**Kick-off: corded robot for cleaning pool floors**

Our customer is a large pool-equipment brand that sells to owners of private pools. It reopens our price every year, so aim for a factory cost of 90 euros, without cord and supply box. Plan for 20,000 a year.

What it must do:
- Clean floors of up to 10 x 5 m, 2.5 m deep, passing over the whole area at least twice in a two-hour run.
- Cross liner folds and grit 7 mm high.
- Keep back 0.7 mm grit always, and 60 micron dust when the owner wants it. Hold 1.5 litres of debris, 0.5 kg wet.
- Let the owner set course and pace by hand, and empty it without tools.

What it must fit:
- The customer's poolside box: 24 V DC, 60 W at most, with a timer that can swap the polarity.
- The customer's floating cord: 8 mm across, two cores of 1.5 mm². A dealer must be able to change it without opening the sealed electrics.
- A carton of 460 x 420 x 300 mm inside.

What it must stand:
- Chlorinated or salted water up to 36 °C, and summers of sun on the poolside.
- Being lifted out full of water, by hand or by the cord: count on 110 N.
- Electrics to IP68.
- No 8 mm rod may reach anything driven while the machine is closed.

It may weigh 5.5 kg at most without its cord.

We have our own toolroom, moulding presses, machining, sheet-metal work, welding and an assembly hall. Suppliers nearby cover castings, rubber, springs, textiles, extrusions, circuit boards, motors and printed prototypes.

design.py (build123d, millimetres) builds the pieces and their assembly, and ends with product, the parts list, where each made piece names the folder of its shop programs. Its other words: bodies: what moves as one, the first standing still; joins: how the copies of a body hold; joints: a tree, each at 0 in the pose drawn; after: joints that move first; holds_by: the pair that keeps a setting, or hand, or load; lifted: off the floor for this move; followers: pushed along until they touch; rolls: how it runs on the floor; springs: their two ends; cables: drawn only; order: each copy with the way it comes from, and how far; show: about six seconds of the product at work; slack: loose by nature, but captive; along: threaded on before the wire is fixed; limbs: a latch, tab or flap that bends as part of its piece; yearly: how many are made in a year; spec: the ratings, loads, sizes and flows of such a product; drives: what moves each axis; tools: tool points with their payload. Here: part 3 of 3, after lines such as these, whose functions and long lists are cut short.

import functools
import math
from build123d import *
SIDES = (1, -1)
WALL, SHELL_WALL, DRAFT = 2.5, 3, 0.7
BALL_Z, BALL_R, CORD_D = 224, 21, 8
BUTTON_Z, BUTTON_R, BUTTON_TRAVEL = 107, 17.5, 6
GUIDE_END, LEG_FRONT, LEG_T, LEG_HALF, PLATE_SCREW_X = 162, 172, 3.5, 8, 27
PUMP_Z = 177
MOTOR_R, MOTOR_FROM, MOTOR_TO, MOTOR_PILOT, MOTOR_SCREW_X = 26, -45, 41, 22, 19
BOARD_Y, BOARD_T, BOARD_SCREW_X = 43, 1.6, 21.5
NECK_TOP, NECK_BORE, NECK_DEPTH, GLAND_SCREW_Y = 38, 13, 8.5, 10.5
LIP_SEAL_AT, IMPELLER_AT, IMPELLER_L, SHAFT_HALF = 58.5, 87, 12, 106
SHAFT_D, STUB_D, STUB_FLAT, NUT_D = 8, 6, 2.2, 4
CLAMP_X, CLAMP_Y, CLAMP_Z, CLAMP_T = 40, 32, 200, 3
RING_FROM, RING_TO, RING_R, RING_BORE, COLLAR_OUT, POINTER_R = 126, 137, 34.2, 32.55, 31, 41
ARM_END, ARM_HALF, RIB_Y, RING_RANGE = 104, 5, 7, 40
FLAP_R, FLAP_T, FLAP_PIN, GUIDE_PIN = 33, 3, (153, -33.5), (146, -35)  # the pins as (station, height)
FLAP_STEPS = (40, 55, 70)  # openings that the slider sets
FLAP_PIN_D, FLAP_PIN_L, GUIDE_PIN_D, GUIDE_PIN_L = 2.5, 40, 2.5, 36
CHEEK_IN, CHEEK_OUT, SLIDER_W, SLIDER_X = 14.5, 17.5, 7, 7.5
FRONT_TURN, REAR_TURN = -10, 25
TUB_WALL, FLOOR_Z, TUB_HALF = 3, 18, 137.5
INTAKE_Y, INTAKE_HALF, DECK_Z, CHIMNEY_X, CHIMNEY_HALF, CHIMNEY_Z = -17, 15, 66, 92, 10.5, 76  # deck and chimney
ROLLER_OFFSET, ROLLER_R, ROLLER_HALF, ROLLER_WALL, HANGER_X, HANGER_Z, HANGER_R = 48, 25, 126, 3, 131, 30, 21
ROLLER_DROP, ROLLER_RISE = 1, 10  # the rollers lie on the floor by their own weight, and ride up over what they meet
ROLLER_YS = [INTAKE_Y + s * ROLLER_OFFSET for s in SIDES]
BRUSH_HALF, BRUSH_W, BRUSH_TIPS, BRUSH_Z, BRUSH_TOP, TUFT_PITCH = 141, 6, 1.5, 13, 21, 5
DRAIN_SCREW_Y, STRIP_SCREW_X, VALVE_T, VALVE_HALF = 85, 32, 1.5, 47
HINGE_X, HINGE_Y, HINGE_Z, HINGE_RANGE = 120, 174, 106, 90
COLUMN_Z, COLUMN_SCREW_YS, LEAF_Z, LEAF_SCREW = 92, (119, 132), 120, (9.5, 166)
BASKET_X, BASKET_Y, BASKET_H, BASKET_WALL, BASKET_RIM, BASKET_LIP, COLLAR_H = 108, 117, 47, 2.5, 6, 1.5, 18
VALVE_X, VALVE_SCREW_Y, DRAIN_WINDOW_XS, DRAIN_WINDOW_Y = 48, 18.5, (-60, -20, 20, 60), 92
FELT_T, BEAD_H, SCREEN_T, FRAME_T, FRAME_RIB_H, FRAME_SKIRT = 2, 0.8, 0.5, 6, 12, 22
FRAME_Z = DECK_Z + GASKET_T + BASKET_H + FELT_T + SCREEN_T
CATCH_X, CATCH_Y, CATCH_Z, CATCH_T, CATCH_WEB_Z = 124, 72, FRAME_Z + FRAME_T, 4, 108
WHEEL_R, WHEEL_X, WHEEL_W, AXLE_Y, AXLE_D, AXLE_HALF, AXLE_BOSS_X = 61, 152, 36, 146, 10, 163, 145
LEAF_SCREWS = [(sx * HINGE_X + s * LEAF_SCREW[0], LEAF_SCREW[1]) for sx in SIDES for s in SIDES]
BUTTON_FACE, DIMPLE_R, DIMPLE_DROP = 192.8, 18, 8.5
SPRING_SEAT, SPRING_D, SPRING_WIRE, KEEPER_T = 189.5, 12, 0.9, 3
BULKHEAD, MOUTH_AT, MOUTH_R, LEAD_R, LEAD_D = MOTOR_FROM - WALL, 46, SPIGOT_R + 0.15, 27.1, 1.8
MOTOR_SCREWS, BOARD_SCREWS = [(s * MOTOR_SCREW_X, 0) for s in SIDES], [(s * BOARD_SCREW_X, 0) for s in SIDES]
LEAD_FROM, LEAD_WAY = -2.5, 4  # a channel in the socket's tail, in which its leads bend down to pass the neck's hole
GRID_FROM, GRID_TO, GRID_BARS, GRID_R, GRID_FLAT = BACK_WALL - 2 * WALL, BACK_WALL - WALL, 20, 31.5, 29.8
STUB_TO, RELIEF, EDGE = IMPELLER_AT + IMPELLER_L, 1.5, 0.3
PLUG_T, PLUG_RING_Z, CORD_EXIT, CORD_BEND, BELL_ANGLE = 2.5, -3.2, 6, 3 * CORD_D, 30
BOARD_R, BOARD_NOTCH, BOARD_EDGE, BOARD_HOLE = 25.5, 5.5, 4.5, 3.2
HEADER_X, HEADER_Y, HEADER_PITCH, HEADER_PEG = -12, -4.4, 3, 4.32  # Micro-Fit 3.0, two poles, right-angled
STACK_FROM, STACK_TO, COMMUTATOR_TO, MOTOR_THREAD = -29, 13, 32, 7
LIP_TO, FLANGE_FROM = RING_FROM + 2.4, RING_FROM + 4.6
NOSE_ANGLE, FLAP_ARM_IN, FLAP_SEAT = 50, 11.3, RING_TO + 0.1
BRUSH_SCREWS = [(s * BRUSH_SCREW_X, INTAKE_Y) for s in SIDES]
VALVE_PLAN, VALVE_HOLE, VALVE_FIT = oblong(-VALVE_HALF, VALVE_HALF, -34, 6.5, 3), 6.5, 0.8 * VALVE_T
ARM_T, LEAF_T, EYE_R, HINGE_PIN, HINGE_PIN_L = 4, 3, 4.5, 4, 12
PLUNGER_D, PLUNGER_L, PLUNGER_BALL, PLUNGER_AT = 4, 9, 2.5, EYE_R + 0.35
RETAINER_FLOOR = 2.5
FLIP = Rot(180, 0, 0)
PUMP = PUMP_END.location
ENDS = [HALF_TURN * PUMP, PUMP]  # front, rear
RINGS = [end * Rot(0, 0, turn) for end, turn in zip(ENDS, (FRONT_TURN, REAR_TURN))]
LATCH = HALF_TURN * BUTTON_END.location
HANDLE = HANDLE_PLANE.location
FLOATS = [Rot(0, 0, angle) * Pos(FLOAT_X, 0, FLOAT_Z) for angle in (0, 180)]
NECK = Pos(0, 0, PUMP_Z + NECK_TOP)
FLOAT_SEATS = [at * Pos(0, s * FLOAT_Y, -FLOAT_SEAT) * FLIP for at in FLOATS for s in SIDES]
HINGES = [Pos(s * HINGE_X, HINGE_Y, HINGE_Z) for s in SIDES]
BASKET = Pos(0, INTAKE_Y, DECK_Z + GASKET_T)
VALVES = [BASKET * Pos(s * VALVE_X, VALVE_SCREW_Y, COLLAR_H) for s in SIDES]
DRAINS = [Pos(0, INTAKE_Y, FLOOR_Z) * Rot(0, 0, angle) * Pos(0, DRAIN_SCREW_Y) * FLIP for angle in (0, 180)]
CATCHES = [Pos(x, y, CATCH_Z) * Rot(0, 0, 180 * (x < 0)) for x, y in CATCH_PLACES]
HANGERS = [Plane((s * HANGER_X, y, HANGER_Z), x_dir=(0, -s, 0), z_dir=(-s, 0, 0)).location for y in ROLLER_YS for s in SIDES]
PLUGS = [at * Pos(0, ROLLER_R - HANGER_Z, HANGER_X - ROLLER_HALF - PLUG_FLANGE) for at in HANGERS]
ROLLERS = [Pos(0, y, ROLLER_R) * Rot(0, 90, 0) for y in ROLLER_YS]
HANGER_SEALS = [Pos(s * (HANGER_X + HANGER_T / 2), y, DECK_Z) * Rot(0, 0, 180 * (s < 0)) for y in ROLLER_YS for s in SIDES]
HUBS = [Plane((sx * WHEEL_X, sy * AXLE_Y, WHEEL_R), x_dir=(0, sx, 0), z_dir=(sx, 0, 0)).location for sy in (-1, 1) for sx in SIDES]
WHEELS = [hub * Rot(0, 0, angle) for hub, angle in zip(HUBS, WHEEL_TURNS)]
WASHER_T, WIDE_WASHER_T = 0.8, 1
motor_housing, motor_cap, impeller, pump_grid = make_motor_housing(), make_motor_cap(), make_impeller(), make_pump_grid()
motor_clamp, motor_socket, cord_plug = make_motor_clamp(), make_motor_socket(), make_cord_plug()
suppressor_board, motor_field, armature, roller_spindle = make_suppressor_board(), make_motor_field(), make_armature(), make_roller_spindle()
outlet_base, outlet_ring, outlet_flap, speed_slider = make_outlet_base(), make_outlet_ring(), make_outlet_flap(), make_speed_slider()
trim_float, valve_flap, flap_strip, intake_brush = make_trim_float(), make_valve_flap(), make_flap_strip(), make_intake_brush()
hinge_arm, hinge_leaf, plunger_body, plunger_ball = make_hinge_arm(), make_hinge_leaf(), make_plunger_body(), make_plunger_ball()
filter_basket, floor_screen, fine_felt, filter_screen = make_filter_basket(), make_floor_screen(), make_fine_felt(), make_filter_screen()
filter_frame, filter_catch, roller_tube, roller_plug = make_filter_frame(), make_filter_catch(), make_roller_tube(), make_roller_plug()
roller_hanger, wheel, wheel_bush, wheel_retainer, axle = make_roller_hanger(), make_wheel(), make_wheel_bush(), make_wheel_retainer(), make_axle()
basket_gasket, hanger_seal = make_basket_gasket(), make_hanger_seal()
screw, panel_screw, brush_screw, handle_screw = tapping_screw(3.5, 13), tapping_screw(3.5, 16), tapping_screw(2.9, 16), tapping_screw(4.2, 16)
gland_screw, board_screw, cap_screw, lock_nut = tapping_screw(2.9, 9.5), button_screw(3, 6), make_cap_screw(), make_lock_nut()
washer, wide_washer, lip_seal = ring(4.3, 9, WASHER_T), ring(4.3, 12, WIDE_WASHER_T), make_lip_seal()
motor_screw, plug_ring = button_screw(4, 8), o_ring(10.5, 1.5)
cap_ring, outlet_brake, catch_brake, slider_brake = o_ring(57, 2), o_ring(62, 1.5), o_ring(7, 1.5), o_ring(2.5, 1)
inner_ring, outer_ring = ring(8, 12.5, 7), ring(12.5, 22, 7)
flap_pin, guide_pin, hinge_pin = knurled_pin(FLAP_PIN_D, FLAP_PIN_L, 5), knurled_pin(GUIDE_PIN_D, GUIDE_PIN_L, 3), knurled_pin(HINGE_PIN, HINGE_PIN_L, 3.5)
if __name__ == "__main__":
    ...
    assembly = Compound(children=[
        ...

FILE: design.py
        NECK * Pos(0, 0, PLUG_RING_Z) * plug_ring,  # Plug O-ring-1
        *[NECK * Pos(0, s * GLAND_SCREW_Y, PLUG_T) * gland_screw for s in SIDES],  # Gland screw
        *[end * Pos(0, 0, CLAMP_Y) * motor_clamp for end in ENDS],  # Motor clamp
        *[Pos(sx * CLAMP_X, sy * CLAMP_Y, CLAMP_Z - CLAMP_T) * FLIP * screw for sy in SIDES for sx in SIDES],  # Clamp screw
        *[end * pump_grid for end in ENDS],  # Pump grid
        *[end * Pos(0, 0, IMPELLER_AT) * impeller for end in ENDS],  # Impeller
        *[end * Pos(0, 0, STUB_TO) * washer for end in ENDS],  # Impeller washer
        *[end * Pos(0, 0, STUB_TO + WASHER_T) * lock_nut for end in ENDS],  # Impeller nut
        *[at * trim_float for at in FLOATS],  # Trim float
        *[at * wide_washer for at in FLOAT_SEATS],  # Float washer
        *[at * Pos(0, 0, WIDE_WASHER_T) * screw for at in FLOAT_SEATS],  # Float screw
        *[end * outlet_base for end in ENDS],  # Outlet base
        *[end * Pos(0, 0, (LIP_TO + FLANGE_FROM) / 2) * outlet_brake for end in ENDS],  # Outlet O-ring
        *[at * outlet_ring for at in RINGS],  # Outlet ring
        *[at * outlet_flap for at in RINGS],  # Outlet flap
        *[at * Pos(SLIDER_X, 0, 0) * speed_slider for at in RINGS],  # Speed slider
        *[at * Pos(SLIDER_X, FLAP_PIN[1], FLAP_PIN[0]) * Rot(0, 90, 0) * slider_brake for at in RINGS],  # Slider O-ring
        *[at * Pos(-FLAP_PIN_L / 2, FLAP_PIN[1], FLAP_PIN[0]) * Rot(0, 90, 0) * flap_pin for at in RINGS],  # Flap pin
        *[at * Pos(-GUIDE_PIN_L / 2, GUIDE_PIN[1], GUIDE_PIN[0]) * Rot(0, 90, 0) * guide_pin for at in RINGS],  # Guide pin
        *[at * hinge_arm for at in HINGES],  # Hinge arm
        *[at * hinge_leaf for at in HINGES],  # Hinge leaf
        *[at * Pos(-HINGE_PIN_L / 2, 0, 0) * Rot(0, 90, 0) * hinge_pin for at in HINGES],  # Hinge pin
        *[at * Pos(0, 0, PLUNGER_AT) * plunger_body for at in HINGES],  # Plunger body
        *[at * Pos(0, 0, PLUNGER_AT + 1) * plunger_ball for at in HINGES],  # Plunger ball
        *[Pos(*at, LEAF_Z - LEAF_T) * FLIP * screw for at in LEAF_SCREWS],  # Leaf screw
        *[Pos(s * HINGE_X, y, COLUMN_Z - TUB_WALL) * FLIP * screw for s in SIDES for y in COLUMN_SCREW_YS],  # Arm screw
        Pos(0, INTAKE_Y, DECK_Z) * basket_gasket,  # Basket gasket-1
        BASKET * filter_basket,  # Filter basket-1
        *[BASKET * Pos(0, s * DRAIN_WINDOW_Y, BASKET_WALL) * floor_screen for s in SIDES],  # Floor screen
        *[at * valve_flap for at in VALVES + DRAINS],  # Valve flap
        *[at * Pos(0, 0, VALVE_FIT) * flap_strip for at in VALVES + DRAINS],  # Flap strip
        *[at * Pos(s * STRIP_SCREW_X, 0, VALVE_FIT + WALL) * screw for at in VALVES + DRAINS for s in SIDES],  # Strip screw
        BASKET * Pos(0, 0, BASKET_H) * fine_felt,  # Fine felt-1
        Pos(0, INTAKE_Y, FRAME_Z - SCREEN_T) * filter_screen,  # Filter screen-1
        Pos(0, INTAKE_Y, FRAME_Z) * filter_frame,  # Filter frame-1
        *[at * filter_catch for at in CATCHES],  # Filter catch
        *[at * Pos(0, 0, 1) * catch_brake for at in CATCHES],  # Catch O-ring
        *[at * Pos(0, 0, CATCH_T + 0.1) * wide_washer for at in CATCHES],  # Catch washer
        *[at * Pos(0, 0, CATCH_T + 0.1 + WIDE_WASHER_T) * screw for at in CATCHES],  # Catch screw
        Pos(0, INTAKE_Y, 0) * intake_brush,  # Intake brush-1
        *[Pos(*at, BRUSH_Z) * FLIP * brush_screw for at in BRUSH_SCREWS],  # Brush screw
        *[at * roller_tube for at in ROLLERS],  # Roller tube
        *[at * roller_spindle for at in ROLLERS],  # Roller spindle
        *[at * roller_plug for at in PLUGS],  # Roller plug
        *[at * inner_ring for at in PLUGS],  # Roller bearing inner
        *[at * outer_ring for at in PLUGS],  # Roller bearing outer
        *[at * roller_hanger for at in HANGERS],  # Roller hanger
        *[at * hanger_seal for at in HANGER_SEALS],  # Hanger seal
        *[Pos(0, s * AXLE_Y, WHEEL_R) * Rot(0, 90, 0) * axle for s in (-1, 1)],  # Axle
        *[at * wheel for at in WHEELS],  # Wheel
        *[at * wheel_bush for at in WHEELS],  # Wheel bush
        *[at * wheel_retainer for at in HUBS],  # Wheel retainer
        *[at * Pos(0, 0, AXLE_HALF - WHEEL_X + RETAINER_FLOOR) * cap_screw for at in HUBS],  # Retainer screw
    ])


# ---------------------------------------------------------------- product

def copies(name, count, first=1):
    return [f"{name}-{k}" for k in range(first, first + count)]


def spot(place, *at):
    return [round(v, 3) for v in (place * Pos(*at)).position]


def way(place, *along):
    return [round(v, 5) for v in (place * Pos(*along)).position - place.position]


def made(name, material, finish, **more):
    return {name: {"folder": name.lower().replace(" ", "_"), "material": material, "finish": finish, **more}}


def bought(what, *names, **more):
    return {name: {"bought": what, **more} for name in names}


def put(names, come_from=None, travel=30, **more):
    return {"put": names if isinstance(names, list) else [names], **({"from": come_from, "travel": travel} if come_from else {}), **more}


WHITE, ORANGE, BLACK, RED, GREY = "#f1f1ee plastic", "#e6501f plastic", "#151517 plastic", "#d0201c plastic", "#8a8d90 plastic"
ACETAL, FILLED, EPDM = "acetal (POM)", "PBT-GF30", "rubber EPDM"
STAINLESS = {"material": "stainless steel 316", "finish": "stainless steel"}
BLACKENED = {"material": "stainless steel 316", "finish": "blackened steel"}
UP, DOWN, RIGHT, LEFT, FORE, AFT = [0, 0, 1], [0, 0, -1], [1, 0, 0], [-1, 0, 0], [0, -1, 0], [0, 1, 0]
OUTWARD, INWARD, ACROSS = [FORE, AFT], [AFT, FORE], [RIGHT, LEFT]
END_NAMES, WHEEL_NAMES = ["front", "rear"], ["front right wheel", "front left wheel", "rear right wheel", "rear left wheel"]
VALVE_LIFTS = {"intake valve 1": 60, "intake valve 2": 60, "rear drain": 30, "front drain": 30}
MOTOR = ("brushed PM motor 24 V DC 55 W, 0.14 N m at 2500 rpm, 52 x 86, with sealed ball bearings, thermal cut-out and a double 8 mm stainless shaft, "
         "hard-chromed and polished at the seals")
PLUNGER = "ball spring plunger M4 x 9, 14 N, with locking patch"

SHELL_COPIES = {
    "Shell": 1, "Front panel": 1, "Rear panel": 1, "Panel screw": 4, "Handle front": 1, "Handle rear": 1, "Handle washer": 2, "Handle screw": 2,
    "Cord socket": 1, "Socket screw": 2, "Button spring": 1, "Button plate": 1, "Plate screw": 2,
    "Motor housing": 1, "Motor field": 1, "Motor screw": 2, "Suppressor board": 1, "Board screw": 2,
    "Motor cap": 2, "Lip seal": 2, "Cap O-ring": 2, "Cap screw": 8,
    "Motor socket": 1, "Cord plug": 1, "Plug O-ring": 1, "Gland screw": 2, "Motor clamp": 2, "Clamp screw": 4, "Pump grid": 2,
    "Trim float": 2, "Float washer": 4, "Float screw": 4, "Outlet base": 2, "Outlet O-ring": 2,
    "Hinge leaf": 2, "Hinge pin": 2, "Plunger body": 2, "Leaf screw": 4}

PUMP_STEPS = [
    put("Motor housing-1"), put("Motor socket-1", UP),
    {"group": "motor", "steps": [put(["Motor field-1", "Armature-1"]), put("Suppressor board-1", AFT, 70), put(copies("Board screw", 2), AFT)]},
    put("@motor", AFT, 165), put(copies("Motor screw", 2), FORE),
    *[step for k, (out, back) in enumerate(zip(OUTWARD, INWARD), 1) for step in (
        {"group": f"cap {k}", "steps": [put(f"Motor cap-{k}"), put(f"Lip seal-{k}", back), put(f"Cap O-ring-{k}", back)]},
        put(f"@cap {k}", out, 70), put(copies("Cap screw", 4, 4 * k - 3), out))]]

SHELL_STEPS = [
    put("Shell-1"),
    {"group": "handle", "steps": [put("Handle front-1"), put("Handle rear-1", way(HANDLE, 0, 0, -1))]}, put("@handle", way(HANDLE, 0, 1, 0), 50),
    put(copies("Handle washer", 2), way(HANDLE, 0, -1, 0), 20), put(copies("Handle screw", 2), way(HANDLE, 0, -1, 0), 20),
    {"group": "pump", "steps": PUMP_STEPS}, put("@pump", DOWN, 160), put(copies("Motor clamp", 2), DOWN, 140), put(copies("Clamp screw", 4), DOWN),
    put(copies("Trim float", 2), DOWN, 130), put(copies("Float washer", 4), DOWN, 70), put(copies("Float screw", 4), DOWN, 80),
    put("Pump grid-1", FORE, 150), put("Pump grid-2", AFT, 150), put("Front panel-1", FORE, 150), put("Rear panel-1", AFT, 150),
    put("Button-1", AFT, 40), put("Button spring-1", AFT, 40), put("Button plate-1", AFT), put(copies("Plate screw", 2), AFT, 20),
    *[step for k, (out, back, at) in enumerate(zip(OUTWARD, INWARD, RINGS), 1) for step in (
        put(copies("Panel screw", 2, 2 * k - 1), out, 120),
        put(f"Impeller-{k}", out, 60), put(f"Impeller washer-{k}", out, 50), put(f"Impeller nut-{k}", out, 50),
        {"group": f"slider {k}", "steps": [put(f"Speed slider-{k}"), put(f"Slider O-ring-{k}", way(at, 0, -1, 0), 10)]},
        {"group": f"outlet {k}", "steps": [
            put(f"Outlet base-{k}"), put(f"Outlet O-ring-{k}", back, 50), put(f"Outlet ring-{k}", back, 80), put(f"Outlet flap-{k}", out),
            put(f"@slider {k}", way(at, 0, -1, 0), 20), put([f"Flap pin-{k}", f"Guide pin-{k}"], way(at, 1, 0, 0), 45)]},
        put(f"@outlet {k}", out, 110))],
    {"group": "cord", "steps": [put("Cord plug-1"), put("Plug O-ring-1", DOWN, 10)]}, put("@cord", UP), put(copies("Gland screw", 2), UP),
    put("Cord ball-1", UP), put("Cord socket-1", UP), put(copies("Socket screw", 2), UP),  # the ball slides down the cord; the socket's hole passes both plugs
    *[step for k in (1, 2) for step in (
        {"group": f"hinge {k}", "steps": [
            put(f"Hinge leaf-{k}"), put(f"Hinge arm-{k}", DOWN), put(f"Hinge pin-{k}", RIGHT, 20), put([f"Plunger body-{k}", f"Plunger ball-{k}"], UP)]},
        put(f"@hinge {k}", DOWN, 60), put(copies("Leaf screw", 2, 2 * k - 1), DOWN))]]

CHASSIS_STEPS = [
    put("Chassis-1"), put("Keeper-1", UP), put(copies("Keeper screw", 2), UP, 40),
    put(copies("Valve flap", 2, 3), DOWN), put(copies("Flap strip", 2, 3), DOWN), put(copies("Strip screw", 4, 5), DOWN),
    put("Intake brush-1", DOWN), put(copies("Brush screw", 2), DOWN),
    *[step for r in (1, 2) for step in (
        {"group": f"roller {r}", "steps": [
            put(f"Roller tube-{r}"), *[put(f"Roller plug-{k}", side) for k, side in enumerate(ACROSS, 2 * r - 1)],
            *[put([f"Roller bearing inner-{k}", f"Roller bearing outer-{k}"], side) for k, side in enumerate(ACROSS, 2 * r - 1)],
            put(f"Roller spindle-{r}", RIGHT, 270), *[put(f"Roller hanger-{k}", side) for k, side in enumerate(ACROSS, 2 * r - 1)]]},
        put(f"@roller {r}", DOWN, 80))],
    put(copies("Hanger seal", 4), UP), put("Basket gasket-1", UP),
    put(copies("Axle", 2), RIGHT, 340),
    *[step for k, side in enumerate(ACROSS * 2, 1) for step in (
        {"group": f"wheel {k}", "steps": [put(f"Wheel-{k}"), put(f"Wheel bush-{k}", side, 50)]}, put(f"@wheel {k}", side),
        put(f"Wheel retainer-{k}", side), put(f"Retainer screw-{k}", side, 40))],
    {"group": "basket", "steps": [
        put("Filter basket-1"), put(copies("Floor screen", 2), UP, 60),
        put(copies("Valve flap", 2), UP, 40), put(copies("Flap strip", 2), UP, 40), put(copies("Strip screw", 4), UP, 50)]},
    put("@basket", UP, 70), put("Fine felt-1", UP),
    {"group": "frame", "steps": [put("Filter frame-1"), put("Filter screen-1", DOWN)]}, put("@frame", UP, 40),
    put(copies("Catch O-ring", 4), UP), put(copies("Filter catch", 4), UP), put(copies("Catch washer", 4), UP), put(copies("Catch screw", 4), UP)]

product = {
    "name": "Water-jet pool floor cleaner",
    "yearly": 20000,
    "pieces": {
        **made("Chassis", "ABS", BLACK), **made("Shell", "ASA", WHITE), **made("Front panel", "ASA", ORANGE), **made("Rear panel", "ASA", ORANGE),
        **made("Handle front", "ASA", ORANGE), **made("Handle rear", "ASA", ORANGE), **made("Cord socket", "ASA", BLACK),
        **made("Cord ball", ACETAL, BLACK), **made("Button", ACETAL, ORANGE),  # acetal in the sun is of a UV-stabilised grade
        **made("Button spring", "stainless steel 304", "stainless steel"), **made("Button plate", "ABS", BLACK), **made("Keeper", FILLED, BLACK),
        **made("Motor housing", FILLED, BLACK), **made("Motor cap", FILLED, BLACK), **made("Motor clamp", FILLED, BLACK),

        **made("Impeller", FILLED, GREY), **made("Pump grid", FILLED, BLACK), **made("Suppressor board", "FR4", "green plastic"),
        **made("Trim float", "foam", "white foam"),  # closed-cell polypropylene foam
        **made("Outlet base", ACETAL, BLACK), **made("Outlet ring", "ASA", BLACK), **made("Outlet flap", "ASA", BLACK),
        **made("Speed slider", ACETAL, RED), **made("Hinge arm", FILLED, BLACK), **made("Hinge leaf", FILLED, BLACK),
        **made("Filter basket", "PP", GREY), **made("Filter frame", "PP-GF30", GREY), **made("Filter catch", ACETAL, RED),
        **made("Filter screen", "fabric", "white fabric"),  # polypropylene mesh of 0.59 mm, which welds to its frame
        **made("Floor screen", "felt", "white felt"), **made("Fine felt", "felt", "white felt"),  # polypropylene felt of 50 microns
        **made("Basket gasket", EPDM, "black rubber"), **made("Hanger seal", EPDM, "black rubber"),  # the gasket is of closed-cell sponge
        **made("Valve flap", EPDM, "black rubber"), **made("Flap strip", "ABS", BLACK), **made("Roller spindle", **STAINLESS),
        **made("Roller tube", "PVC", BLACK), **made("Roller plug", "PVC", BLACK), **made("Roller hanger", ACETAL, BLACK),
        **made("Axle", **STAINLESS), **made("Wheel", "PP", ORANGE), **made("Wheel bush", ACETAL, BLACK), **made("Wheel retainer", ACETAL, BLACK),
        **bought(MOTOR, "Motor field", material="steel", finish="zinc steel", grams=430,
                 threads=[{"male": False, "d": d, "pitch": pitch, "from": [*at, z], "to": [*at, z + depth]}
                          for d, pitch, places, z, depth in ((4, 0.7, MOTOR_SCREWS, MOTOR_FROM, MOTOR_THREAD), (3, 0.5, BOARD_SCREWS, BOARD_Y, -MOTOR_THREAD))
                          for at in places]),
        **bought(MOTOR, "Armature", **STAINLESS, grams=390,  # copper wound on a laminated steel stack
                 threads=[{"male": True, "d": NUT_D, "pitch": 0.7, "from": [0, 0, s * SHAFT_HALF], "to": [0, 0, s * (STUB_TO + RELIEF)]} for s in SIDES]),
        **bought("sealed two-pin socket 24 V 10 A, with leads of 0.75 mm2, crimped contacts and a separate Micro-Fit plug housing", "Motor socket",
                 material=FILLED, finish=BLACK, grams=4),  # the contacts click into the plug's housing once the leads are through the neck
        **bought("moulded two-pin plug IP68, 24 V 10 A, of the 3 m cord set 2 x 1.5 mm2", "Cord plug", material="PA6-GF30", finish=BLACK, grams=5),
        **bought("lath brush 282 x 6 x 8, one row of soft bristles 11.5 long, with two holes", "Intake brush", material="PP", finish=BLACK, grams=14),
        **bought("BEARING 608", "Roller bearing inner", "Roller bearing outer", material=ACETAL, finish=WHITE),  # acetal rings, glass balls
        **bought("rotary shaft seal 8 x 18 x 5, twin lip, greased, stainless spring", "Lip seal", material="rubber FKM", finish="black rubber", grams=2),
        **bought("ORING 57x2", "Cap O-ring", material=EPDM), **bought("ORING 62x1.5", "Outlet O-ring", material=EPDM),
        **bought("ORING 10.5x1.5", "Plug O-ring", material=EPDM),
        **bought("ORING 7x1.5", "Catch O-ring", material=EPDM), **bought("ORING 2.5x1", "Slider O-ring", material=EPDM),
        **bought(PLUNGER, "Plunger body", **STAINLESS,
                 threads=[{"male": True, "d": PLUNGER_D, "pitch": 0.7, "from": [0, 0, 0], "to": [0, 0, PLUNGER_L]}]),
        **bought(PLUNGER, "Plunger ball", **STAINLESS),
        **bought("TAPPING 3.5x13", "Plate screw", "Keeper screw", "Cap screw", "Clamp screw", "Float screw", "Leaf screw", "Arm screw", "Strip screw",
                 "Catch screw", **STAINLESS),
        **bought("TAPPING 3.5x13", "Socket screw", **BLACKENED), **bought("ISO4762 M3x10 with locking patch", "Retainer screw", **BLACKENED),
        **bought("TAPPING 3.5x16", "Panel screw", **STAINLESS), **bought("TAPPING 4.2x16", "Handle screw", **STAINLESS),
        **bought("TAPPING 2.9x9.5", "Gland screw", **STAINLESS), **bought("TAPPING 2.9x16", "Brush screw", **STAINLESS),
        **bought("ISO7380 M4x8 with locking patch", "Motor screw", **STAINLESS), **bought("ISO7380 M3x6", "Board screw", **STAINLESS),
        **bought("ISO10511 M4", "Impeller nut", **STAINLESS),
        **bought("ISO7089 M4", "Handle washer", "Impeller washer", **STAINLESS),
        **bought("large washer DIN 9021, 4.3 x 12 x 1", "Float washer", "Catch washer", **STAINLESS),
        **bought("hinge pin 2.5 x 40, hard-drawn, knurled at one end", "Flap pin", **STAINLESS),
        **bought("hinge pin 2.5 x 36, hard-drawn, knurled at one end", "Guide pin", **STAINLESS),
        **bought("hinge pin 4 x 12, knurled at one end", "Hinge pin", **STAINLESS),
    },
    "bodies": {
        "chassis": ["Chassis-1"],
        "shell": [name for piece, count in SHELL_COPIES.items() for name in copies(piece, count)],
        "rotor": ["Armature-1", *copies("Impeller", 2), *copies("Impeller washer", 2), *copies("Impeller nut", 2)],
        "button": ["Button-1"], "cord ball": ["Cord ball-1"],
        **{f"{end} ring": [f"Outlet ring-{k}", f"Flap pin-{k}", f"Guide pin-{k}"] for k, end in enumerate(END_NAMES, 1)},
        **{f"{end} flap": [f"Outlet flap-{k}"] for k, end in enumerate(END_NAMES, 1)},
        **{f"{end} slider": [f"Speed slider-{k}", f"Slider O-ring-{k}"] for k, end in enumerate(END_NAMES, 1)},
        **{f"click {k}": [f"Plunger ball-{k}"] for k in (1, 2)},
        **{f"catch {k}": [f"Filter catch-{k}"] for k in (1, 2, 3, 4)},
        **{name: [f"Wheel-{k}", f"Wheel bush-{k}"] for k, name in enumerate(WHEEL_NAMES, 1)},
        **{f"spindle {r}": [f"Roller spindle-{r}", *copies("Roller bearing inner", 2, 2 * r - 1)] for r in (1, 2)},
        **{f"roller {r}": [f"Roller tube-{r}", *copies("Roller plug", 2, 2 * r - 1), *copies("Roller bearing outer", 2, 2 * r - 1)] for r in (1, 2)},
    },
    "joins": [
        ["Handle front-1", "Handle rear-1", "weld"],  # ultrasonic; the ridge that melts into the seam isn't drawn
        ["Basket gasket-1", "Chassis-1", "glue"],
        ["Motor socket-1", "Motor housing-1", "glue"], ["Filter screen-1", "Filter frame-1", "weld"],
        *[join for k, panel_name in enumerate(("Front panel-1", "Rear panel-1"), 1) for join in (
            [f"Lip seal-{k}", f"Motor cap-{k}", "press"],  # its rubber rim is 0.25 larger than drawn
            [f"Outlet base-{k}", panel_name, "snap"],
            [f"Flap pin-{k}", f"Outlet ring-{k}", "press"], [f"Guide pin-{k}", f"Outlet ring-{k}", "press"],
            [f"Hinge pin-{k}", f"Hinge leaf-{k}", "press"], [f"Floor screen-{k}", "Filter basket-1", "weld"])],
        *[join for k in (1, 2, 3, 4) for join in (
            [f"Wheel bush-{k}", f"Wheel-{k}", "press"],  # its ears key it, and the retainer shuts it in
            [f"Roller plug-{k}", f"Roller tube-{(k + 1) // 2}", "glue"], [f"Roller hanger-{k}", "Chassis-1", "snap"],
            [f"Hanger seal-{k}", "Chassis-1", "glue"],
            [f"Roller bearing outer-{k}", f"Roller plug-{k}", "press"],
            [f"Roller bearing inner-{k}", f"Roller spindle-{(k + 1) // 2}", "press"])],  # the acetal ring's bore is 0.1 tighter than drawn
    ],
    "joints": [
        {"name": "shell", "type": "hinge", "on": "chassis", "moves": "shell", "at": [0, HINGE_Y, HINGE_Z], "axis": LEFT, "range": [0, HINGE_RANGE],
         "after": {"button": BUTTON_TRAVEL}},
        {"name": "button", "type": "slide", "on": "shell", "moves": "button", "at": spot(LATCH, 0, 0, BUTTON_FACE), "axis": AFT, "range": [0, BUTTON_TRAVEL]},
        {"name": "pump", "type": "hinge", "on": "shell", "moves": "rotor", "at": [0, 0, PUMP_Z], "axis": AFT},  # turned positive, it blows out of the front
        {"name": "cord ball", "type": "ball", "on": "shell", "moves": "cord ball", "at": [0, 0, BALL_Z], "axis": UP, "range": [-25, 25], "slack": True},
        *[joint for k, (end, at, turn) in enumerate(zip(END_NAMES, RINGS, (FRONT_TURN, REAR_TURN)), 1) for joint in (
            {"name": f"{end} ring", "type": "hinge", "on": "shell", "moves": f"{end} ring", "at": spot(at, 0, 0, RING_FROM), "axis": way(at, 0, 0, 1),
             "range": [-RING_RANGE - turn, RING_RANGE - turn], "holds_by": [f"Outlet O-ring-{k}", f"Outlet ring-{k}"]},
            {"name": f"{end} flap", "type": "hinge", "on": f"{end} ring", "moves": f"{end} flap", "at": spot(at, 0, FLAP_PIN[1], FLAP_PIN[0]),
             "axis": way(at, 1, 0, 0), "range": [0, FLAP_STEPS[-1]], "holds_by": "load"},
            {"name": f"{end} slider", "type": "slide", "on": f"{end} ring", "moves": f"{end} slider", "at": spot(at, SLIDER_X, FLAP_PIN[1], FLAP_PIN[0]),
             "axis": way(at, -1, 0, 0), "range": [0, 2 * SLIDER_X], "holds_by": [f"Slider O-ring-{k}", f"Flap pin-{k}"]})],
        *[{"name": f"click {k}", "type": "slide", "on": "shell", "moves": f"click {k}", "at": spot(at, 0, 0, EYE_R), "axis": UP, "range": [-0.55, 0.25]}
          for k, at in enumerate(HINGES, 1)],
        *[{"name": f"catch {k}", "type": "hinge", "on": "chassis", "moves": f"catch {k}", "at": spot(at, 0, 0, 0), "axis": UP,
           "holds_by": [f"Catch O-ring-{k}", f"Filter catch-{k}"]} for k, at in enumerate(CATCHES, 1)],
        *[{"name": name, "type": "hinge", "on": "chassis", "moves": name, "at": spot(at, 0, 0, 0), "axis": RIGHT} for name, at in zip(WHEEL_NAMES, HUBS)],
        *[joint for r, y in enumerate(ROLLER_YS, 1) for joint in (
            {"name": f"roller lift {r}", "type": "slide", "on": "chassis", "moves": f"spindle {r}", "at": [0, y, ROLLER_R], "axis": UP,
             "range": [-ROLLER_DROP, ROLLER_RISE], "holds_by": "load", "lifted": True},  # it drops only where the floor falls away
            {"name": f"roller {r}", "type": "hinge", "on": f"spindle {r}", "moves": f"roller {r}", "at": [0, y, ROLLER_R], "axis": RIGHT})],
    ],
    "followers": [{"joint": f"click {k}", "between": [f"Plunger ball-{k}", f"Hinge arm-{k}"], "toward": -1} for k in (1, 2)],
    "limbs": [{"name": name, "of": f"Valve flap-{k}", "box": [[-VALVE_HALF - 1, -35, -1], [VALVE_HALF + 1, -6, VALVE_T + 1]],
               "at": spot(at, 0, -6, VALVE_T), "axis": way(at, -1, 0, 0), "range": [0, lift]}
              for k, (at, (name, lift)) in enumerate(zip(VALVES + DRAINS, VALVE_LIFTS.items()), 1)],
    "springs": [{"copy": "Button spring-1", "from": ["shell", spot(LATCH, 0, 0, GUIDE_END)], "to": ["button", spot(LATCH, 0, 0, SPRING_SEAT)]}],
    "rolls": {"along": FORE, "wheels": [*[[name, f"Wheel-{k}"] for k, name in enumerate(WHEEL_NAMES, 1)],
                                        *[[f"roller {r}", f"Roller tube-{r}"] for r in (1, 2)]]},
    # At 2500 rpm the blowing impeller takes 0.04 N m, the one behind the shut flap 0.06 to 0.08, and the seals 0.02.
    # The jet of 8 m3/h pushes with 2 to 3 N, as the slider sets it; no wheel is driven.
    "drives": [{"joint": "pump", "by": ["Motor field-1", "Armature-1"], "rated": 0.14, "peak": 0.4, "speed": 15000}],
    "tools": [{"on": "Filter basket-1", "at": [0, INTAKE_Y, DECK_Z + 20], "payload_kg": 0.5}],
    # Electrics. One rail: 24 V DC, 2.2 A running and 7 A at the start, from the poolside supply box, which holds the fuse, converter, timer,
    # reversing bridge, current limit and stop button, and is left out. The floating cord (2 x 1.5 mm2) passes the ball and ends in its moulded plug.
    # From the socket in the housing's neck two leads of 0.75 mm2 run along a groove to a keyed plug on J1 of the suppressor board, whose J2 and J3 are
    # soldered on the motor's terminals before the motor goes in. There is no brake, encoder or sensor.
    "cables": [
        {"d": CORD_D, "finish": "#a9aca8 rubber", "through": [  # the cord runs on for 3 m to a keyed plug on the swivel
            ["cord ball", [7, 13, 294], [-0.2, -0.35, -1]], ["cord ball", [0, 0, BALL_Z + BALL_R + 2], DOWN], ["shell", spot(NECK, 0, 0, CORD_EXIT), DOWN]]},
        *[{"d": LEAD_D, "finish": finish, "through": [
            ["shell", spot(PUMP, s, LEAD_R, LEAD_FROM), AFT], ["shell", spot(PUMP, s, LEAD_R, MOTOR_TO + 0.5), AFT],
            ["shell", spot(PUMP, s, LEAD_R - 6, BOARD_Y + BOARD_T + 2.4), DOWN],
            ["shell", spot(PUMP, HEADER_X + s * HEADER_PITCH / 2, BOARD_EDGE, BOARD_Y + BOARD_T + 2.4), DOWN],
            ["shell", spot(PUMP, HEADER_X + s * HEADER_PITCH / 2, HEADER_Y, BOARD_Y + BOARD_T + 1), DOWN]]}
          for s, finish in zip(SIDES, ("brown plastic", "blue plastic"))],
    ],
    "order": [*SHELL_STEPS, {"group": "base", "steps": CHASSIS_STEPS}, put("@base", DOWN, 80, aside={"Button-1": [0, BUTTON_TRAVEL, 0]}),
              put(copies("Arm screw", 4), DOWN, 100)],
    "show": [
        {"move": {"rear flap": 70, "intake valve 1": 50, "intake valve 2": 50, "pump": -540}, "seconds": 0.5},
        {"move": {"roll": 220, "pump": -2160}, "seconds": 1.4, "steady": True},
        {"move": {"rear flap": 0, "front flap": 70, "pump": -1800}, "seconds": 0.5},
        {"move": {"roll": 0, "pump": -180}, "seconds": 1.4, "steady": True},
        {"move": {"front flap": 0, "intake valve 1": 0, "intake valve 2": 0, "pump": 0, "front ring": 45, "rear ring": -REAR_TURN, "button": BUTTON_TRAVEL},
         "seconds": 0.7},
        {"move": {"shell": HINGE_RANGE}, "seconds": 1.3},
        {"move": {f"catch {k}": 90 for k in (1, 2, 3, 4)}, "seconds": 0.5},
    ],
    "spec": {
        "size": [None, 410, 270], "volts": 24, "watts": 60,
        "ip": 68,  # of the motor block alone: the rest of the robot floods
        "grams": 4750,
        "loads": [{"on": "Handle front-1", "newtons": 110, "way": way(HANDLE, 0, 1, 0), "at": spot(HANDLE, 0, -13, 1)},  # lifted out, full of water
                  {"on": "Cord plug-1", "newtons": 110, "way": UP, "at": spot(NECK, 0, 0, CORD_EXIT)},  # lifted by the cord
                  {"on": "Filter frame-1", "newtons": 190, "way": UP},  # a clogged filter, at the pump's shut-off head of 0.04 bar
                  {"on": "Outlet base-1", "newtons": 50, "way": FORE},  # a pull on the finger guard
                  {"in": "Motor housing-1", "bar": 0.5}],  # the leak test; in use 0.25 bar presses from outside
        "flows": [{"of": "water", "bar": 0.05, "in": spot(at, 0, 20, GRID_FROM - 5), "out": spot(at, 0, 0, FLAP_SEAT + 12),
                   "open": {f"{end} flap": FLAP_STEPS[-1]}, "bore": 4} for end, at in zip(END_NAMES, ENDS)],  # the bore of each gap in the guard
    },
}
